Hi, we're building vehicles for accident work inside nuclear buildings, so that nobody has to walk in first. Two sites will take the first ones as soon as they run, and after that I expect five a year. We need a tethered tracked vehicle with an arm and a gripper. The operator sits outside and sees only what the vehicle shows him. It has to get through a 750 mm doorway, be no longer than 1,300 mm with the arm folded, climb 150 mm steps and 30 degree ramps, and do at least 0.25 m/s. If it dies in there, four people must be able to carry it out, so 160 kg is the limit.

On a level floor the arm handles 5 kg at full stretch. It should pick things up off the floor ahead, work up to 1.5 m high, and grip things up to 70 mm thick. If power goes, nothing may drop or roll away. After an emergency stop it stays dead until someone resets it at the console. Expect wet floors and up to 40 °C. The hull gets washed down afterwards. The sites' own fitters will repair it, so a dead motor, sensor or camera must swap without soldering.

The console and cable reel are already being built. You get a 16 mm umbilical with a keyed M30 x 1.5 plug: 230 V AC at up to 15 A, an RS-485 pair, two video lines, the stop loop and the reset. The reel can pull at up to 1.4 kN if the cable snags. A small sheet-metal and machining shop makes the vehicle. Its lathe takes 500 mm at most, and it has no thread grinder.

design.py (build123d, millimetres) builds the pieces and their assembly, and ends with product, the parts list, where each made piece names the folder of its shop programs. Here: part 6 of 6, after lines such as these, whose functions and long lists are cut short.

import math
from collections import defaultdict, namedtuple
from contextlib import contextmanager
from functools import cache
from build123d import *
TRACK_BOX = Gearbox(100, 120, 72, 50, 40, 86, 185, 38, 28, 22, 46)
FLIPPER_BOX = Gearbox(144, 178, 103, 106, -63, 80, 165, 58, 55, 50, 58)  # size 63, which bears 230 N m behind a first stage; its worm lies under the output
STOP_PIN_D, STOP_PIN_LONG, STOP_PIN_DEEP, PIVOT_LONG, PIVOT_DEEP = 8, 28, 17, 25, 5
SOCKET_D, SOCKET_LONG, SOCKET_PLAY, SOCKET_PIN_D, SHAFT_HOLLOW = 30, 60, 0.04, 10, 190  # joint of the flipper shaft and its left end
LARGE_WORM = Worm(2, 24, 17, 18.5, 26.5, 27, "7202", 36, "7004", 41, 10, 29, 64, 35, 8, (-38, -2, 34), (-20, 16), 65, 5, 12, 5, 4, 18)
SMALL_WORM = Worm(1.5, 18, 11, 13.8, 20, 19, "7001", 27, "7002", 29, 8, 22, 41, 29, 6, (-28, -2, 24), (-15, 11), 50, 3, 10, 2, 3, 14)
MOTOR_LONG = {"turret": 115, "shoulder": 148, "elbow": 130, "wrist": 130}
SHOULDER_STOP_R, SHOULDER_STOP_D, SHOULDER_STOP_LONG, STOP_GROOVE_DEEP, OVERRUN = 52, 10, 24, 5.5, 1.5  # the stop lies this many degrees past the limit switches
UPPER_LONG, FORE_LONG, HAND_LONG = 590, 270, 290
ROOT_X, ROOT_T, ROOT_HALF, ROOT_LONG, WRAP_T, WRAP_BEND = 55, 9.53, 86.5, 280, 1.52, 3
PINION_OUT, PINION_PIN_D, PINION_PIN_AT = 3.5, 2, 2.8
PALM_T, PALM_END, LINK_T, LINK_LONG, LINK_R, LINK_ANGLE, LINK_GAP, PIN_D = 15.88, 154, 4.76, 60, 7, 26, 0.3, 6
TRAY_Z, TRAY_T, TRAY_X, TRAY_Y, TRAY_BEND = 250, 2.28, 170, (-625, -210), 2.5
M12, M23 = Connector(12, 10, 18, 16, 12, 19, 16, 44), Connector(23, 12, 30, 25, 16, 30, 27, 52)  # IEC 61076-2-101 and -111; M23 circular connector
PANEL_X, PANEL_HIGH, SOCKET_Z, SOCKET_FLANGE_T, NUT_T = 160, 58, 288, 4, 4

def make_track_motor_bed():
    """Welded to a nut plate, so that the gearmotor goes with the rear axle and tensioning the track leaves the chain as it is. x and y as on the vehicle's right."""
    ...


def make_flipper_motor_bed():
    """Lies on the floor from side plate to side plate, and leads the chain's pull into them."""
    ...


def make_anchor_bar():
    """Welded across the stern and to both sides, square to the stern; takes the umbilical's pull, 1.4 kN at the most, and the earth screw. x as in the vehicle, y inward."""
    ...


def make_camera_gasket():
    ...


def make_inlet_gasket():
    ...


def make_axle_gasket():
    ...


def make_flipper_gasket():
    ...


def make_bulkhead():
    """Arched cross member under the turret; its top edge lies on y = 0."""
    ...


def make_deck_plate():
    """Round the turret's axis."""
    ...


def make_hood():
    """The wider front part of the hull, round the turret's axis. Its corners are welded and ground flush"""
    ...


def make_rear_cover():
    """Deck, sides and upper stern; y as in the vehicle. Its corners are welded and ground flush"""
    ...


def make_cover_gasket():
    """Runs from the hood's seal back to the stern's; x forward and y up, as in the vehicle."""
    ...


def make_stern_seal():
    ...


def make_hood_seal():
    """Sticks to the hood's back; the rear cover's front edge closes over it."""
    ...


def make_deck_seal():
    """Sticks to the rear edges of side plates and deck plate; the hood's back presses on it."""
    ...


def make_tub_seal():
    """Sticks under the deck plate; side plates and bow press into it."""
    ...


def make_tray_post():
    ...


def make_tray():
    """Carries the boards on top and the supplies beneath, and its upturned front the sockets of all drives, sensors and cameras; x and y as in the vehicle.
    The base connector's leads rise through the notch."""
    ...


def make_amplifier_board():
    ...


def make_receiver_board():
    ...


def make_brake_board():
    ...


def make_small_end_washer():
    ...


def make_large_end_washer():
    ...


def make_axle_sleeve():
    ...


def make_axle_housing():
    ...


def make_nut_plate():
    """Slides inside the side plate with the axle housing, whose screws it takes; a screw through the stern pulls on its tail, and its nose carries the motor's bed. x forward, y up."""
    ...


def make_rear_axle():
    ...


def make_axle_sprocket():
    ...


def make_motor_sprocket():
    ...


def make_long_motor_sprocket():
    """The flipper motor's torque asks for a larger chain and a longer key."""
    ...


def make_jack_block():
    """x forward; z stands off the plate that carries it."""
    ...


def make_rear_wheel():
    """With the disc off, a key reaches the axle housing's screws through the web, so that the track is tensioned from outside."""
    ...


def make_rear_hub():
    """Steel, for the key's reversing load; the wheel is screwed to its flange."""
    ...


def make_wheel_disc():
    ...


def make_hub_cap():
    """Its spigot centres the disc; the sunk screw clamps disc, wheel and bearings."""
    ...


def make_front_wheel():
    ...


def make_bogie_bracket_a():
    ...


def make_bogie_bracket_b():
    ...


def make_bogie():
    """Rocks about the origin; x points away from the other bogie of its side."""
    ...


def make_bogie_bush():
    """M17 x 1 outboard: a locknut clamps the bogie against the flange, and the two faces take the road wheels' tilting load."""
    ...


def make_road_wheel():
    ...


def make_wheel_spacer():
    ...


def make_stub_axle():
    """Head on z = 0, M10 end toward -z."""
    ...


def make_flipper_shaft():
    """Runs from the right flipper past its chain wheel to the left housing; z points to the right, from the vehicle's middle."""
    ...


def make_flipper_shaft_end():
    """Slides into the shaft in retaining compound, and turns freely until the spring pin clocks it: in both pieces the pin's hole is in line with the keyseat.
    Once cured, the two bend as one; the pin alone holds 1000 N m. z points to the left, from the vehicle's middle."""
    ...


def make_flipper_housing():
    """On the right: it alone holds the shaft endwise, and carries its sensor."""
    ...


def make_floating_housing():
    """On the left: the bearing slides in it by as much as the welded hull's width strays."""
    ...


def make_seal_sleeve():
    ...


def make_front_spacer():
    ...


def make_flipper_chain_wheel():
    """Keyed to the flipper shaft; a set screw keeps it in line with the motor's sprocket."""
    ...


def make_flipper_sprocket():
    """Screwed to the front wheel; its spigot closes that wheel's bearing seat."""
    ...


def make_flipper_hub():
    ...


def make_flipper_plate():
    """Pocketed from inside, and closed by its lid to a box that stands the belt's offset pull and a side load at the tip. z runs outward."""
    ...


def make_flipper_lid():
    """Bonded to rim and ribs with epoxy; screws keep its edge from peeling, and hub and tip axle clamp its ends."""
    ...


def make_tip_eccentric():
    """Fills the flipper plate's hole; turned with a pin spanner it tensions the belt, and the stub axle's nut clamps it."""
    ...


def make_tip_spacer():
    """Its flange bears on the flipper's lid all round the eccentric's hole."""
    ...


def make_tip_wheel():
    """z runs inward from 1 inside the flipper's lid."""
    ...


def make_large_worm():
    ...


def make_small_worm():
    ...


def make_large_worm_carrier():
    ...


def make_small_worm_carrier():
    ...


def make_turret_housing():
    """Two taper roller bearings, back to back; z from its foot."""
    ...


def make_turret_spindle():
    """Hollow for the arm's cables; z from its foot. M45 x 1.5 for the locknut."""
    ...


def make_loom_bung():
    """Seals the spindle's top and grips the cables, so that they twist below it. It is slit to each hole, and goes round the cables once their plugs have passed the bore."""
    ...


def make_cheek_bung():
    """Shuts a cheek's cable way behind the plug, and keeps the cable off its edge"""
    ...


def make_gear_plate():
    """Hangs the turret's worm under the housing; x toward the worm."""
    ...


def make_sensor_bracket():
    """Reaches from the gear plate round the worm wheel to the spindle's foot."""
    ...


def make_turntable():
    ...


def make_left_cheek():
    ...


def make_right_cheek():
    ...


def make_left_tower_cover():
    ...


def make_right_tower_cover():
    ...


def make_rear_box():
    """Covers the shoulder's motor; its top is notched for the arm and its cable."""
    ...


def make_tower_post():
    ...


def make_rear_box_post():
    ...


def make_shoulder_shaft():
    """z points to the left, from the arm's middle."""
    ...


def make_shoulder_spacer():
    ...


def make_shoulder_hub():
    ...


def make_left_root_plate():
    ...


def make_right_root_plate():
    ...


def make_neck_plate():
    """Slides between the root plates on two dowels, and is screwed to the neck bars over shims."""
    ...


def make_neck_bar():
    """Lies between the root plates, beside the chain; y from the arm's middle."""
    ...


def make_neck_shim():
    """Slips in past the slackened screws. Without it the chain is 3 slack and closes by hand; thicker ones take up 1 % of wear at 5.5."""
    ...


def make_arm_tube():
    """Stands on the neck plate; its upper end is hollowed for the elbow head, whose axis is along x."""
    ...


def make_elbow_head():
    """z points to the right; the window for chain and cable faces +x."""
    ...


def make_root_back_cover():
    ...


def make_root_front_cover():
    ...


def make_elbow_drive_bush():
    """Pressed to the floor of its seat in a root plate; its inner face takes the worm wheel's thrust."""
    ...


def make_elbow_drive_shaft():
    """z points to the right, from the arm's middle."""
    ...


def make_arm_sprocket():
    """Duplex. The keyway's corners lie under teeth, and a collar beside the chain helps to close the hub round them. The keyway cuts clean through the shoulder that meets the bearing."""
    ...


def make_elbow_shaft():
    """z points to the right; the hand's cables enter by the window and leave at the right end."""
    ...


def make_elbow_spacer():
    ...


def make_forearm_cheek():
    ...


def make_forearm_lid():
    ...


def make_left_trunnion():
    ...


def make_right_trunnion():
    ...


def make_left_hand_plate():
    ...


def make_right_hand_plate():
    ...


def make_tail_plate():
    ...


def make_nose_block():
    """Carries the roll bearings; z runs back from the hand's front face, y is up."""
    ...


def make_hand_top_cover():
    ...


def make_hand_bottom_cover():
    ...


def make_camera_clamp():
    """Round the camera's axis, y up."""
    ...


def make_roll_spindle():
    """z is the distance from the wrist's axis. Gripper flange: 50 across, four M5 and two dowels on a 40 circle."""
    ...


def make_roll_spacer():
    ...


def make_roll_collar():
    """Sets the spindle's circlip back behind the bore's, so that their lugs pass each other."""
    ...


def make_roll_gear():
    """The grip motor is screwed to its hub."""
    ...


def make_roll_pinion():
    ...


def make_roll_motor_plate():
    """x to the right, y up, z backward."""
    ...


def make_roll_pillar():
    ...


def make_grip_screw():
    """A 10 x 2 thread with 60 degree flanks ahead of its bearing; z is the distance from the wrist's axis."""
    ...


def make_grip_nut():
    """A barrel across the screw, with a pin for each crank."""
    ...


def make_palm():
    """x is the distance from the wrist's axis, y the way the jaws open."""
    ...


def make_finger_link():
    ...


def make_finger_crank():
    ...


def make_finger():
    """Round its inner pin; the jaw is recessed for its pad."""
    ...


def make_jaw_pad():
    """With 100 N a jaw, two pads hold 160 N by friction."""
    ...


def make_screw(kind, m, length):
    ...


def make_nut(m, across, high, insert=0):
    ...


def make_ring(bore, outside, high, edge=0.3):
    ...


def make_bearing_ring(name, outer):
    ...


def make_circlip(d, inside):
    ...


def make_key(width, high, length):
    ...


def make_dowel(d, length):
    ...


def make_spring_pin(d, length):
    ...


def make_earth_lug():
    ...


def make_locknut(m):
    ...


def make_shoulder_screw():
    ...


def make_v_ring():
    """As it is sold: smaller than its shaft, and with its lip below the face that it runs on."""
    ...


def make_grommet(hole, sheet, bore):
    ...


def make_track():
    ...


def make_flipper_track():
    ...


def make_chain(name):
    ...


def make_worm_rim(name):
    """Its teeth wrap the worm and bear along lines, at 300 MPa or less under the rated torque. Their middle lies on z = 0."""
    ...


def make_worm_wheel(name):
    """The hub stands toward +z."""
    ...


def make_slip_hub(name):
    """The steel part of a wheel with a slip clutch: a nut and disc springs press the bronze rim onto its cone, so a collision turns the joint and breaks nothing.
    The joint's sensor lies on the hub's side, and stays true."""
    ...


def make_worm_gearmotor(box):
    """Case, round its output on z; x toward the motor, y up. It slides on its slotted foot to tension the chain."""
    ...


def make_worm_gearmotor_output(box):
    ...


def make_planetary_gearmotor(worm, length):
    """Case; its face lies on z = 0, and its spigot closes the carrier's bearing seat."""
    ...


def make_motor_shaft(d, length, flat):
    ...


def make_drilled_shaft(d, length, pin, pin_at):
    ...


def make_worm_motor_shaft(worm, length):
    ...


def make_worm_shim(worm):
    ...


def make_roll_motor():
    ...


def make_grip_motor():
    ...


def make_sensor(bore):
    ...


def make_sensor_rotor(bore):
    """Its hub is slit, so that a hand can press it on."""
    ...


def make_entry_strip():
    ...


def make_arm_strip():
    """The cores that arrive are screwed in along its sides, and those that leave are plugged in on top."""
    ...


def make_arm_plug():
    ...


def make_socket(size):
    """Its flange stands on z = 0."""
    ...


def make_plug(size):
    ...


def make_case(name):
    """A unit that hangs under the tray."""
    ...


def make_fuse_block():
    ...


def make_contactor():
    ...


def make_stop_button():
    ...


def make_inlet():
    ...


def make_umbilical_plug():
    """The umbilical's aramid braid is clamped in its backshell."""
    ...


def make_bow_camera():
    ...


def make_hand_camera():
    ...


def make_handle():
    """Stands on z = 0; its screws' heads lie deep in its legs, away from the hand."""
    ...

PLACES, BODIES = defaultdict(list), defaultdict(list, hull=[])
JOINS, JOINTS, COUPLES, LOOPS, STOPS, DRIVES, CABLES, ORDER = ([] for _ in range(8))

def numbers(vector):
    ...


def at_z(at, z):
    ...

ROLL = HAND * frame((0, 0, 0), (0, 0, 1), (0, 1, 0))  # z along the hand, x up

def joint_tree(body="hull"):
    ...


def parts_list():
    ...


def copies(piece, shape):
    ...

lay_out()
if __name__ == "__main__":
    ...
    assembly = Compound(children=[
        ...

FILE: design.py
        *copies("Track motor bed", make_track_motor_bed()),  # Track motor bed
        *copies("Flipper motor bed", make_flipper_motor_bed()),  # Flipper motor bed
        *copies("Anchor bar", make_anchor_bar()),  # Anchor bar
        *copies("Bulkhead", make_bulkhead()),  # Bulkhead
        *copies("Nut plate", make_nut_plate()),  # Nut plate
        *copies("Axle housing", make_axle_housing()),  # Axle housing
        *copies("Axle gasket", make_axle_gasket()),  # Axle gasket
        *copies("Rear axle", make_rear_axle()),  # Rear axle
        *copies("Axle sleeve", make_axle_sleeve()),  # Axle sleeve
        *copies("Jack block", make_jack_block()),  # Jack block
        *copies("Axle sprocket", make_axle_sprocket()),  # Axle sprocket
        *copies("Small end washer", make_small_end_washer()),  # Small end washer
        *copies("Rear wheel", make_rear_wheel()),  # Rear wheel
        *copies("Rear hub", make_rear_hub()),  # Rear hub
        *copies("Bogie bracket B", make_bogie_bracket_b()),  # Bogie bracket B
        *copies("Bogie bracket A", make_bogie_bracket_a()),  # Bogie bracket A
        *copies("Flipper housing", make_flipper_housing()),  # Flipper housing
        *copies("Floating housing", make_floating_housing()),  # Floating housing
        *copies("Flipper gasket", make_flipper_gasket()),  # Flipper gasket
        *copies("Flipper shaft", make_flipper_shaft()),  # Flipper shaft
        *copies("Flipper shaft end", make_flipper_shaft_end()),  # Flipper shaft end
        *copies("Seal sleeve", make_seal_sleeve()),  # Seal sleeve
        *copies("Flipper chain wheel", make_flipper_chain_wheel()),  # Flipper chain wheel
        *copies("Motor sprocket", make_motor_sprocket()),  # Motor sprocket
        *copies("Long motor sprocket", make_long_motor_sprocket()),  # Long motor sprocket
        *copies("Front wheel", make_front_wheel()),  # Front wheel
        *copies("Front spacer", make_front_spacer()),  # Front spacer
        *copies("Wheel disc", make_wheel_disc()),  # Wheel disc
        *copies("Hub cap", make_hub_cap()),  # Hub cap
        *copies("Bogie", make_bogie()),  # Bogie
        *copies("Bogie bush", make_bogie_bush()),  # Bogie bush
        *copies("Road wheel", make_road_wheel()),  # Road wheel
        *copies("Stub axle", make_stub_axle()),  # Stub axle
        *copies("Wheel spacer", make_wheel_spacer()),  # Wheel spacer
        *copies("Flipper sprocket", make_flipper_sprocket()),  # Flipper sprocket
        *copies("Flipper hub", make_flipper_hub()),  # Flipper hub
        *copies("Large end washer", make_large_end_washer()),  # Large end washer
        *copies("Flipper plate", make_flipper_plate()),  # Flipper plate
        *copies("Flipper lid", make_flipper_lid()),  # Flipper lid
        *copies("Tip wheel", make_tip_wheel()),  # Tip wheel
        *copies("Tip spacer", make_tip_spacer()),  # Tip spacer
        *copies("Tip eccentric", make_tip_eccentric()),  # Tip eccentric
        *copies("Tray post", make_tray_post()),  # Tray post
        *copies("Camera gasket", make_camera_gasket()),  # Camera gasket
        *copies("Inlet gasket", make_inlet_gasket()),  # Inlet gasket
        *copies("Tray", make_tray()),  # Tray
        *copies("Amplifier board", make_amplifier_board()),  # Amplifier board
        *copies("Receiver board", make_receiver_board()),  # Receiver board
        *copies("Brake board", make_brake_board()),  # Brake board
        *copies("Deck plate", make_deck_plate()),  # Deck plate
        *copies("Tub seal", make_tub_seal()),  # Tub seal
        *copies("Turret housing", make_turret_housing()),  # Turret housing
        *copies("Turret spindle", make_turret_spindle()),  # Turret spindle
        *copies("Gear plate", make_gear_plate()),  # Gear plate
        *copies("Large worm carrier", make_large_worm_carrier()),  # Large worm carrier
        *copies("Large worm", make_large_worm()),  # Large worm
        *copies("Sensor bracket", make_sensor_bracket()),  # Sensor bracket
        *copies("Deck seal", make_deck_seal()),  # Deck seal
        *copies("Hood", make_hood()),  # Hood
        *copies("Loom bung", make_loom_bung()),  # Loom bung
        *copies("Cover gasket", make_cover_gasket()),  # Cover gasket
        *copies("Hood seal", make_hood_seal()),  # Hood seal
        *copies("Stern seal", make_stern_seal()),  # Stern seal
        *copies("Rear cover", make_rear_cover()),  # Rear cover
        *copies("Turntable", make_turntable()),  # Turntable
        *copies("Left cheek", make_left_cheek()),  # Left cheek
        *copies("Right cheek", make_right_cheek()),  # Right cheek
        *copies("Cheek bung", make_cheek_bung()),  # Cheek bung
        *copies("Tower post", make_tower_post()),  # Tower post
        *copies("Rear box post", make_rear_box_post()),  # Rear box post
        *copies("Neck plate", make_neck_plate()),  # Neck plate
        *copies("Arm tube", make_arm_tube()),  # Arm tube
        *copies("Elbow head", make_elbow_head()),  # Elbow head
        *copies("Elbow shaft", make_elbow_shaft()),  # Elbow shaft
        *copies("Arm sprocket", make_arm_sprocket()),  # Arm sprocket
        *copies("Elbow spacer", make_elbow_spacer()),  # Elbow spacer
        *copies("Neck bar", make_neck_bar()),  # Neck bar
        *copies("Neck shim", make_neck_shim()),  # Neck shim
        *copies("Left root plate", make_left_root_plate()),  # Left root plate
        *copies("Shoulder hub", make_shoulder_hub()),  # Shoulder hub
        *copies("Elbow drive bush", make_elbow_drive_bush()),  # Elbow drive bush
        *copies("Elbow drive shaft", make_elbow_drive_shaft()),  # Elbow drive shaft
        *copies("Small worm carrier", make_small_worm_carrier()),  # Small worm carrier
        *copies("Small worm", make_small_worm()),  # Small worm
        *copies("Right root plate", make_right_root_plate()),  # Right root plate
        *copies("Root back cover", make_root_back_cover()),  # Root back cover
        *copies("Root front cover", make_root_front_cover()),  # Root front cover
        *copies("Forearm cheek", make_forearm_cheek()),  # Forearm cheek
        *copies("Left hand plate", make_left_hand_plate()),  # Left hand plate
        *copies("Left trunnion", make_left_trunnion()),  # Left trunnion
        *copies("Nose block", make_nose_block()),  # Nose block
        *copies("Roll spacer", make_roll_spacer()),  # Roll spacer
        *copies("Roll spindle", make_roll_spindle()),  # Roll spindle
        *copies("Roll collar", make_roll_collar()),  # Roll collar
        *copies("Roll gear", make_roll_gear()),  # Roll gear
        *copies("Grip screw", make_grip_screw()),  # Grip screw
        *copies("Roll pillar", make_roll_pillar()),  # Roll pillar
        *copies("Roll motor plate", make_roll_motor_plate()),  # Roll motor plate
        *copies("Roll pinion", make_roll_pinion()),  # Roll pinion

        *copies("Tail plate", make_tail_plate()),  # Tail plate
        *copies("Right hand plate", make_right_hand_plate()),  # Right hand plate
        *copies("Right trunnion", make_right_trunnion()),  # Right trunnion
        *copies("Hand top cover", make_hand_top_cover()),  # Hand top cover
        *copies("Camera clamp", make_camera_clamp()),  # Camera clamp
        *copies("Hand bottom cover", make_hand_bottom_cover()),  # Hand bottom cover
        *copies("Palm", make_palm()),  # Palm
        *copies("Grip nut", make_grip_nut()),  # Grip nut
        *copies("Finger crank", make_finger_crank()),  # Finger crank
        *copies("Finger link", make_finger_link()),  # Finger link
        *copies("Finger", make_finger()),  # Finger
        *copies("Jaw pad", make_jaw_pad()),  # Jaw pad
        *copies("Forearm lid", make_forearm_lid()),  # Forearm lid
        *copies("Shoulder shaft", make_shoulder_shaft()),  # Shoulder shaft
        *copies("Shoulder spacer", make_shoulder_spacer()),  # Shoulder spacer
        *copies("Left tower cover", make_left_tower_cover()),  # Left tower cover
        *copies("Right tower cover", make_right_tower_cover()),  # Right tower cover
        *copies("Rear box", make_rear_box()),  # Rear box
        *copies("Arm grommet", make_grommet(16, WRAP_T, 12)),  # Arm grommet
        *copies("Arm plug", make_arm_plug()),  # Arm plug
        *copies("Arm terminal strip", make_arm_strip()),  # Arm terminal strip
        *copies("Bearing 32010 inner", make_bearing_ring("32010", outer=False)),  # Bearing 32010 inner
        *copies("Bearing 32010 outer", make_bearing_ring("32010", outer=True)),  # Bearing 32010 outer
        *copies("Bearing 6001 inner", make_bearing_ring("6001", outer=False)),  # Bearing 6001 inner
        *copies("Bearing 6001 outer", make_bearing_ring("6001", outer=True)),  # Bearing 6001 outer
        *copies("Bearing 6007 inner", make_bearing_ring("6007", outer=False)),  # Bearing 6007 inner
        *copies("Bearing 6007 outer", make_bearing_ring("6007", outer=True)),  # Bearing 6007 outer
        *copies("Bearing 6205 inner", make_bearing_ring("6205", outer=False)),  # Bearing 6205 inner
        *copies("Bearing 6205 outer", make_bearing_ring("6205", outer=True)),  # Bearing 6205 outer
        *copies("Bearing 6805 inner", make_bearing_ring("6805", outer=False)),  # Bearing 6805 inner
        *copies("Bearing 6805 outer", make_bearing_ring("6805", outer=True)),  # Bearing 6805 outer
        *copies("Bearing 6900 inner", make_bearing_ring("6900", outer=False)),  # Bearing 6900 inner
        *copies("Bearing 6900 outer", make_bearing_ring("6900", outer=True)),  # Bearing 6900 outer
        *copies("Bearing 7001 inner", make_bearing_ring("7001", outer=False)),  # Bearing 7001 inner
        *copies("Bearing 7001 outer", make_bearing_ring("7001", outer=True)),  # Bearing 7001 outer
        *copies("Bearing 7002 inner", make_bearing_ring("7002", outer=False)),  # Bearing 7002 inner
        *copies("Bearing 7002 outer", make_bearing_ring("7002", outer=True)),  # Bearing 7002 outer
        *copies("Bearing 7004 inner", make_bearing_ring("7004", outer=False)),  # Bearing 7004 inner
        *copies("Bearing 7004 outer", make_bearing_ring("7004", outer=True)),  # Bearing 7004 outer
        *copies("Bearing 7202 inner", make_bearing_ring("7202", outer=False)),  # Bearing 7202 inner
        *copies("Bearing 7202 outer", make_bearing_ring("7202", outer=True)),  # Bearing 7202 outer
        *copies("Bonded seal M5", make_ring(5, 10, 1, 0)),  # Bonded seal M5
        *copies("Bonded seal M8", make_ring(8, 14, 1, 0)),  # Bonded seal M8
        *copies("Bore circlip 28", make_circlip(28, inside=True)),  # Bore circlip 28
        *copies("Bore circlip 37", make_circlip(37, inside=True)),  # Bore circlip 37
        *copies("Bore circlip 52", make_circlip(52, inside=True)),  # Bore circlip 52
        *copies("Bore circlip 62", make_circlip(62, inside=True)),  # Bore circlip 62
        *copies("Bow camera", make_bow_camera()),  # Bow camera
        *copies("Button screw M3x6", make_screw("Button screw", 3, 6)),  # Button screw M3x6
        *copies("Button screw M4x10", make_screw("Button screw", 4, 10)),  # Button screw M4x10
        *copies("Button screw M4x12", make_screw("Button screw", 4, 12)),  # Button screw M4x12
        *copies("Button screw M4x8", make_screw("Button screw", 4, 8)),  # Button screw M4x8
        *copies("Button screw M5x10", make_screw("Button screw", 5, 10)),  # Button screw M5x10
        *copies("Button screw M5x12", make_screw("Button screw", 5, 12)),  # Button screw M5x12
        *copies("Button screw M6x25", make_screw("Button screw", 6, 25)),  # Button screw M6x25
        *copies("Cap screw M10x25", make_screw("Cap screw", 10, 25)),  # Cap screw M10x25
        *copies("Cap screw M3x10", make_screw("Cap screw", 3, 10)),  # Cap screw M3x10
        *copies("Cap screw M3x12", make_screw("Cap screw", 3, 12)),  # Cap screw M3x12
        *copies("Cap screw M3x6", make_screw("Cap screw", 3, 6)),  # Cap screw M3x6
        *copies("Cap screw M3x8", make_screw("Cap screw", 3, 8)),  # Cap screw M3x8
        *copies("Cap screw M4x10", make_screw("Cap screw", 4, 10)),  # Cap screw M4x10
        *copies("Cap screw M4x12", make_screw("Cap screw", 4, 12)),  # Cap screw M4x12
        *copies("Cap screw M4x16", make_screw("Cap screw", 4, 16)),  # Cap screw M4x16
        *copies("Cap screw M4x20", make_screw("Cap screw", 4, 20)),  # Cap screw M4x20
        *copies("Cap screw M4x35", make_screw("Cap screw", 4, 35)),  # Cap screw M4x35
        *copies("Cap screw M5x12", make_screw("Cap screw", 5, 12)),  # Cap screw M5x12
        *copies("Cap screw M6x12", make_screw("Cap screw", 6, 12)),  # Cap screw M6x12
        *copies("Cap screw M6x16", make_screw("Cap screw", 6, 16)),  # Cap screw M6x16
        *copies("Cap screw M6x20", make_screw("Cap screw", 6, 20)),  # Cap screw M6x20
        *copies("Cap screw M6x30", make_screw("Cap screw", 6, 30)),  # Cap screw M6x30
        *copies("Cap screw M6x45", make_screw("Cap screw", 6, 45)),  # Cap screw M6x45
        *copies("Cap screw M8x20", make_screw("Cap screw", 8, 20)),  # Cap screw M8x20
        *copies("Cap screw M8x25", make_screw("Cap screw", 8, 25)),  # Cap screw M8x25
        *copies("Cap screw M8x35", make_screw("Cap screw", 8, 35)),  # Cap screw M8x35
        *copies("Cap screw M8x60", make_screw("Cap screw", 8, 60)),  # Cap screw M8x60
        *copies("Cap screw M8x70", make_screw("Cap screw", 8, 70)),  # Cap screw M8x70
        *copies("Contactor", make_contactor()),  # Contactor
        *copies("Control supply", make_case("Control supply")),  # Control supply
        *copies("Dowel 4x10", make_dowel(4, 10)),  # Dowel 4x10
        *copies("Dowel 6x20", make_dowel(6, 20)),  # Dowel 6x20
        *copies("Dowel 6x26", make_dowel(PIN_D, 26)),  # Dowel 6x26
        *copies("Dowel 8x22", make_dowel(8, 22)),  # Dowel 8x22
        *copies("Dowel 8x24", make_dowel(8, 24)),  # Dowel 8x24
        *copies("Dowel 8x50", make_dowel(8, 50)),  # Dowel 8x50
        *copies("Dowel 8x65", make_dowel(8, 65)),  # Dowel 8x65
        *copies("Earth lug", make_earth_lug()),  # Earth lug
        *copies("Elbow chain", make_chain("elbow")),  # Elbow chain
        *copies("Elbow motor", make_planetary_gearmotor(SMALL_WORM, MOTOR_LONG["elbow"])),  # Elbow motor
        *copies("Elbow motor shaft", make_worm_motor_shaft(SMALL_WORM, 19)),  # Elbow motor shaft
        *copies("Elbow wheel", make_worm_rim("elbow")),  # Elbow wheel
        *copies("Elbow wheel hub", make_slip_hub("elbow")),  # Elbow wheel hub
        *copies("Entry terminal strip", make_entry_strip()),  # Entry terminal strip
        *copies("Flipper chain", make_chain("flipper")),  # Flipper chain
        *copies("Flipper motor", make_worm_gearmotor(FLIPPER_BOX)),  # Flipper motor
        *copies("Flipper motor shaft", make_worm_gearmotor_output(FLIPPER_BOX)),  # Flipper motor shaft
        *copies("Flipper track", make_flipper_track()),  # Flipper track
        *copies("Fuse block", make_fuse_block()),  # Fuse block
        *copies("Grip motor", make_grip_motor()),  # Grip motor
        *copies("Grip motor shaft", make_motor_shaft(4, 14, 0.5)),  # Grip motor shaft
        *copies("Hand camera", make_hand_camera()),  # Hand camera
        *copies("Hand grommet", make_grommet(6, WRAP_T, 3.2)),  # Hand grommet
        *copies("Handle", make_handle()),  # Handle
        *copies("Hex bolt M10x20", make_screw("Hex bolt", 10, 20)),  # Hex bolt M10x20
        *copies("Hex bolt M10x30", make_screw("Hex bolt", 10, 30)),  # Hex bolt M10x30
        *copies("Hex bolt M10x80", make_screw("Hex bolt", 10, 80)),  # Hex bolt M10x80
        *copies("Inlet", make_inlet()),  # Inlet
        *copies("Key 10x36", make_key(10, 8, 36)),  # Key 10x36
        *copies("Key 10x45", make_key(10, 8, 45)),  # Key 10x45
        *copies("Key 10x70", make_key(10, 8, 70)),  # Key 10x70
        *copies("Key 12x63", make_key(12, 8, 63)),  # Key 12x63
        *copies("Key 8x20", make_key(8, 7, 20)),  # Key 8x20
        *copies("Key 8x22", make_key(8, 7, 22)),  # Key 8x22
        *copies("Key 8x28", make_key(8, 7, 28)),  # Key 8x28
        *copies("Key 8x32", make_key(8, 7, 32)),  # Key 8x32
        *copies("Key 8x36", make_key(8, 7, 36)),  # Key 8x36
        *copies("Key 8x45", make_key(8, 7, 45)),  # Key 8x45
        *copies("Key 8x50", make_key(8, 7, 50)),  # Key 8x50
        *copies("Key 8x56", make_key(8, 7, 56)),  # Key 8x56
        *copies("Large worm shim", make_worm_shim(LARGE_WORM)),  # Large worm shim
        *copies("Lip seal 32", make_ring(32, 42, 7)),  # Lip seal 32
        *copies("Lip seal 42", make_ring(42, 55, 7)),  # Lip seal 42
        *copies("Locknut M17", make_locknut(17)),  # Locknut M17
        *copies("Locknut M45", make_locknut(45)),  # Locknut M45
        *copies("Loom plug", make_plug(M23)),  # Loom plug
        *copies("Loom socket", make_socket(M23)),  # Loom socket
        *copies("Motor plug", make_plug(M12)),  # Motor plug
        *copies("Motor socket", make_socket(M12)),  # Motor socket
        *copies("Nyloc nut M10", make_nut(10, 16, 8.4, 3)),  # Nyloc nut M10
        *copies("Nyloc nut M4", make_nut(4, 7, 3.2, 1.8)),  # Nyloc nut M4
        *copies("Power supply", make_case("Power supply")),  # Power supply
        *copies("Roll motor", make_roll_motor()),  # Roll motor
        *copies("Roll motor shaft", make_drilled_shaft(6, 16, PINION_PIN_D, PINION_OUT + PINION_PIN_AT)),  # Roll motor shaft
        *copies("Sensor 25", make_sensor(25)),  # Sensor 25
        *copies("Sensor 25 rotor", make_sensor_rotor(25)),  # Sensor 25 rotor
        *copies("Sensor 35", make_sensor(35)),  # Sensor 35
        *copies("Sensor 35 rotor", make_sensor_rotor(35)),  # Sensor 35 rotor
        *copies("Sensor 40", make_sensor(40)),  # Sensor 40
        *copies("Sensor 40 rotor", make_sensor_rotor(40)),  # Sensor 40 rotor
        *copies("Set screw M3x5", make_screw("Set screw", 3, 5)),  # Set screw M3x5
        *copies("Set screw M4x10", make_screw("Set screw", 4, 10)),  # Set screw M4x10
        *copies("Set screw M4x6", make_screw("Set screw", 4, 6)),  # Set screw M4x6
        *copies("Set screw M8x10", make_screw("Set screw", 8, 10)),  # Set screw M8x10
        *copies("Shaft circlip 10", make_circlip(10, inside=False)),  # Shaft circlip 10
        *copies("Shaft circlip 25", make_circlip(25, inside=False)),  # Shaft circlip 25
        *copies("Shaft circlip 35", make_circlip(35, inside=False)),  # Shaft circlip 35
        *copies("Shoulder motor", make_planetary_gearmotor(LARGE_WORM, MOTOR_LONG["shoulder"])),  # Shoulder motor
        *copies("Shoulder motor shaft", make_worm_motor_shaft(LARGE_WORM, 28)),  # Shoulder motor shaft
        *copies("Shoulder screw", make_shoulder_screw()),  # Shoulder screw
        *copies("Shoulder stop pin", make_dowel(SHOULDER_STOP_D, SHOULDER_STOP_LONG)),  # Shoulder stop pin
        *copies("Shoulder wheel", make_worm_wheel("shoulder")),  # Shoulder wheel
        *copies("Shunt regulator", make_case("Shunt regulator")),  # Shunt regulator
        *copies("Signal plug", make_plug(M12)),  # Signal plug
        *copies("Signal socket", make_socket(M12)),  # Signal socket
        *copies("Small worm shim", make_worm_shim(SMALL_WORM)),  # Small worm shim
        *copies("Socket nut M16", make_nut(M12.back, M12.nut, NUT_T)),  # Socket nut M16
        *copies("Socket nut M25", make_nut(M23.back, M23.nut, NUT_T)),  # Socket nut M25
        *copies("Spring pin 10x40", make_spring_pin(SOCKET_PIN_D, 40)),  # Spring pin 10x40
        *copies("Spring pin 2x14", make_spring_pin(PINION_PIN_D, 14)),  # Spring pin 2x14
        *copies("Spring pin 3x14", make_spring_pin(SMALL_WORM.pin, SMALL_WORM.pin_long)),  # Spring pin 3x14
        *copies("Spring pin 4x18", make_spring_pin(LARGE_WORM.pin, LARGE_WORM.pin_long)),  # Spring pin 4x18
        *copies("Standoff", make_ring(3, 4.2, 8, 0)),  # Standoff
        *copies("Stop button", make_stop_button()),  # Stop button
        *copies("Stop button nut", make_nut(22, 27, 5)),  # Stop button nut
        *copies("Stop pin", make_dowel(STOP_PIN_D, STOP_PIN_LONG)),  # Stop pin
        *copies("Sunk screw M10x25", make_screw("Sunk screw", 10, 25)),  # Sunk screw M10x25
        *copies("Sunk screw M3x8", make_screw("Sunk screw", 3, 8)),  # Sunk screw M3x8
        *copies("Sunk screw M4x16", make_screw("Sunk screw", 4, 16)),  # Sunk screw M4x16
        *copies("Sunk screw M5x16", make_screw("Sunk screw", 5, 16)),  # Sunk screw M5x16
        *copies("Sunk screw M5x20", make_screw("Sunk screw", 5, 20)),  # Sunk screw M5x20
        *copies("Sunk screw M6x16", make_screw("Sunk screw", 6, 16)),  # Sunk screw M6x16
        *copies("Sunk screw M6x25", make_screw("Sunk screw", 6, 25)),  # Sunk screw M6x25
        *copies("Sunk screw M8x20", make_screw("Sunk screw", 8, 20)),  # Sunk screw M8x20
        *copies("Sunk screw M8x30", make_screw("Sunk screw", 8, 30)),  # Sunk screw M8x30
        *copies("Thin nut M10", make_nut(10, 16, 5)),  # Thin nut M10
        *copies("Track", make_track()),  # Track
        *copies("Track chain", make_chain("track")),  # Track chain
        *copies("Track motor", make_worm_gearmotor(TRACK_BOX)),  # Track motor
        *copies("Track motor shaft", make_worm_gearmotor_output(TRACK_BOX)),  # Track motor shaft
        *copies("Track plug", make_plug(M23)),  # Track plug
        *copies("Track socket", make_socket(M23)),  # Track socket
        *copies("Tray grommet", make_grommet(32, TRAY_T, 27)),  # Tray grommet
        *copies("Turret motor", make_planetary_gearmotor(LARGE_WORM, MOTOR_LONG["turret"])),  # Turret motor
        *copies("Turret motor shaft", make_worm_motor_shaft(LARGE_WORM, 28)),  # Turret motor shaft
        *copies("Turret wheel", make_worm_wheel("turret")),  # Turret wheel
        *copies("Umbilical plug", make_umbilical_plug()),  # Umbilical plug
        *copies("V-ring", make_v_ring()),  # V-ring
        *copies("Washer M10", make_ring(10.5, 20, 2, 0)),  # Washer M10
        *copies("Washer M6", make_ring(6.4, 12, 1.6, 0)),  # Washer M6
        *copies("Washer M8", make_ring(8.4, 16, 1.6, 0)),  # Washer M8
        *copies("Wrist motor", make_planetary_gearmotor(SMALL_WORM, MOTOR_LONG["wrist"])),  # Wrist motor
        *copies("Wrist motor shaft", make_worm_motor_shaft(SMALL_WORM, 19)),  # Wrist motor shaft
        *copies("Wrist wheel", make_worm_rim("wrist")),  # Wrist wheel
        *copies("Wrist wheel hub", make_slip_hub("wrist")),  # Wrist wheel hub
    ])
    product = {
        "name": "Tethered tracked manipulator vehicle",
        "yearly": 5,
        "pieces": parts_list(),
        "bodies": BODIES,
        "joins": JOINS,
        "joints": joint_tree(),  # each range is that of one joint; the console keeps the arm off hull, flippers and floor
        "stops": STOPS,
        "loops": LOOPS,
        "couples": COUPLES,
        "rolls": {"along": [0, 1, 0], "wheels": [["left track", "Rear wheel-1"], ["right track", "Rear wheel-2"]]},  # it runs on the tracks that these wheels drive
        "drives": DRIVES,
        "tools": [{"on": "Palm-1", "at": numbers(at_z(ROLL, HAND_LONG - 30).position), "payload_kg": 5}],
        # Rails
        #   230 V AC, 15 A: console's isolating transformer > umbilical > its plug > inlet, the base connector > entry strip (9 mm) with its 16 A fuse > power supply (8 mm cable) and control supply (6 mm).
        #   Earth: inlet > entry strip > both supplies' cases, and by the green lead to a screw of its own in the anchor bar.
        #   24 V, 125 A: power supply > contactor > fuse block (red, 10 mm, 16 mm2), and back from its negative bus (black, 10 mm). All peaks together draw 113 A.
        #     Fuse block > amplifiers 1 and 2 (50 A) and 3 (30 A), by two cores of 6 mm2 each (11 mm), and > shunt regulator (30 A, 8 mm), which burns the braking energy.
        #   24 V, 4 A: control supply, limited to 5 A > receiver board and brake board (red, 4 mm each), for cameras, brakes and contactor; 5 V, 0.5 A from the receiver, for logic and potentiometers.
        # Motors: amplifier > socket on the tray's front > keyed plug, and from there with their brake's cores. Each bridge limits its own current, and is trimmed to its motor's peak, in A:
        #                 36 A bridge                 9 A bridge, fused 10 A        2 A bridge, fused 3 A
        #   amplifier 1   left track, 36 (11 mm)      turret, 6.3 (5 mm)            wrist, 2
        #   amplifier 2   right track, 36 (11 mm)     shoulder, 9 (5 mm)            wrist roll, 0.8
        #   amplifier 3   flippers, 13.3 (8 mm)       elbow, 6.3                    grip, 0.7, which sets the jaws' force
        #   The arm's loom (9 mm, 19 cores) rises through the spindle to the root's strip: elbow motor (4 mm); black bundle to the hand's strip: wrist, roll and grip motors (3 mm each).
        #   On both strips each lead has a coded plug. Poles in use: track 6 of 6, flippers and shoulder 4, turret 2, a sensor 5, bow camera 4, loom 19; root's strip 24, hand's 24.
        # Brakes: brake board > sockets (3 mm each); one relay for both tracks, one for the flippers, one for shoulder, elbow, wrist and wrist roll.
        # Sensors: two tachogenerators, six potentiometers with their limit switches, bow and hand camera > grey cables > plugs and sockets > receiver (3 mm each).
        #   The bridges but the flippers' report their currents; the grip has no other sensor. Commands and both videos: receiver > inlet (5 mm) > umbilical.
        # Stop (yellow): brake board > stop button > inlet > console's stop button > two self-holding relays in series. They feed the brakes, the contactor's coil and the power
        #   supply's remote-on, and the receiver reads them. After a stop only the console's reset pulls them in again, and only if the contactor's mirror contact shows it open.
        # Heat: about 250 W on average leaves through the gearmotors' beds and 1.5 m2 of aluminium hull, which runs 25 degrees above the room.
        #   The power supply gives 3000 W for seconds only; a climb takes 1100 W, of which it loses 90.
        "cables": CABLES,
        "order": ORDER,  # "wound": chains close with a connecting link, and each endless flipper belt is hung slack over its sprocket before its tip wheel goes in
        "show": [{"move": {"flippers": 60, "roll": 250}, "seconds": 1.2},
                 {"move": {"turret": 45, "shoulder": -30, "elbow": -20, "wrist": -20, "wrist roll": 90}, "seconds": 1.4},
                 {"move": {"grip": -9}, "seconds": 0.6},
                 {"move": {"turret": -60, "shoulder": 35, "elbow": -45, "wrist": 20, "wrist roll": 0}, "seconds": 1.6},
                 {"move": {"turret": 0, "shoulder": 0, "elbow": 0, "wrist": 0, "grip": 0, "flippers": 0, "roll": 0}, "seconds": 1.4}],
        "spec": {"grams": 120000,
                 "volts": 230, "watts": 3000},
    }
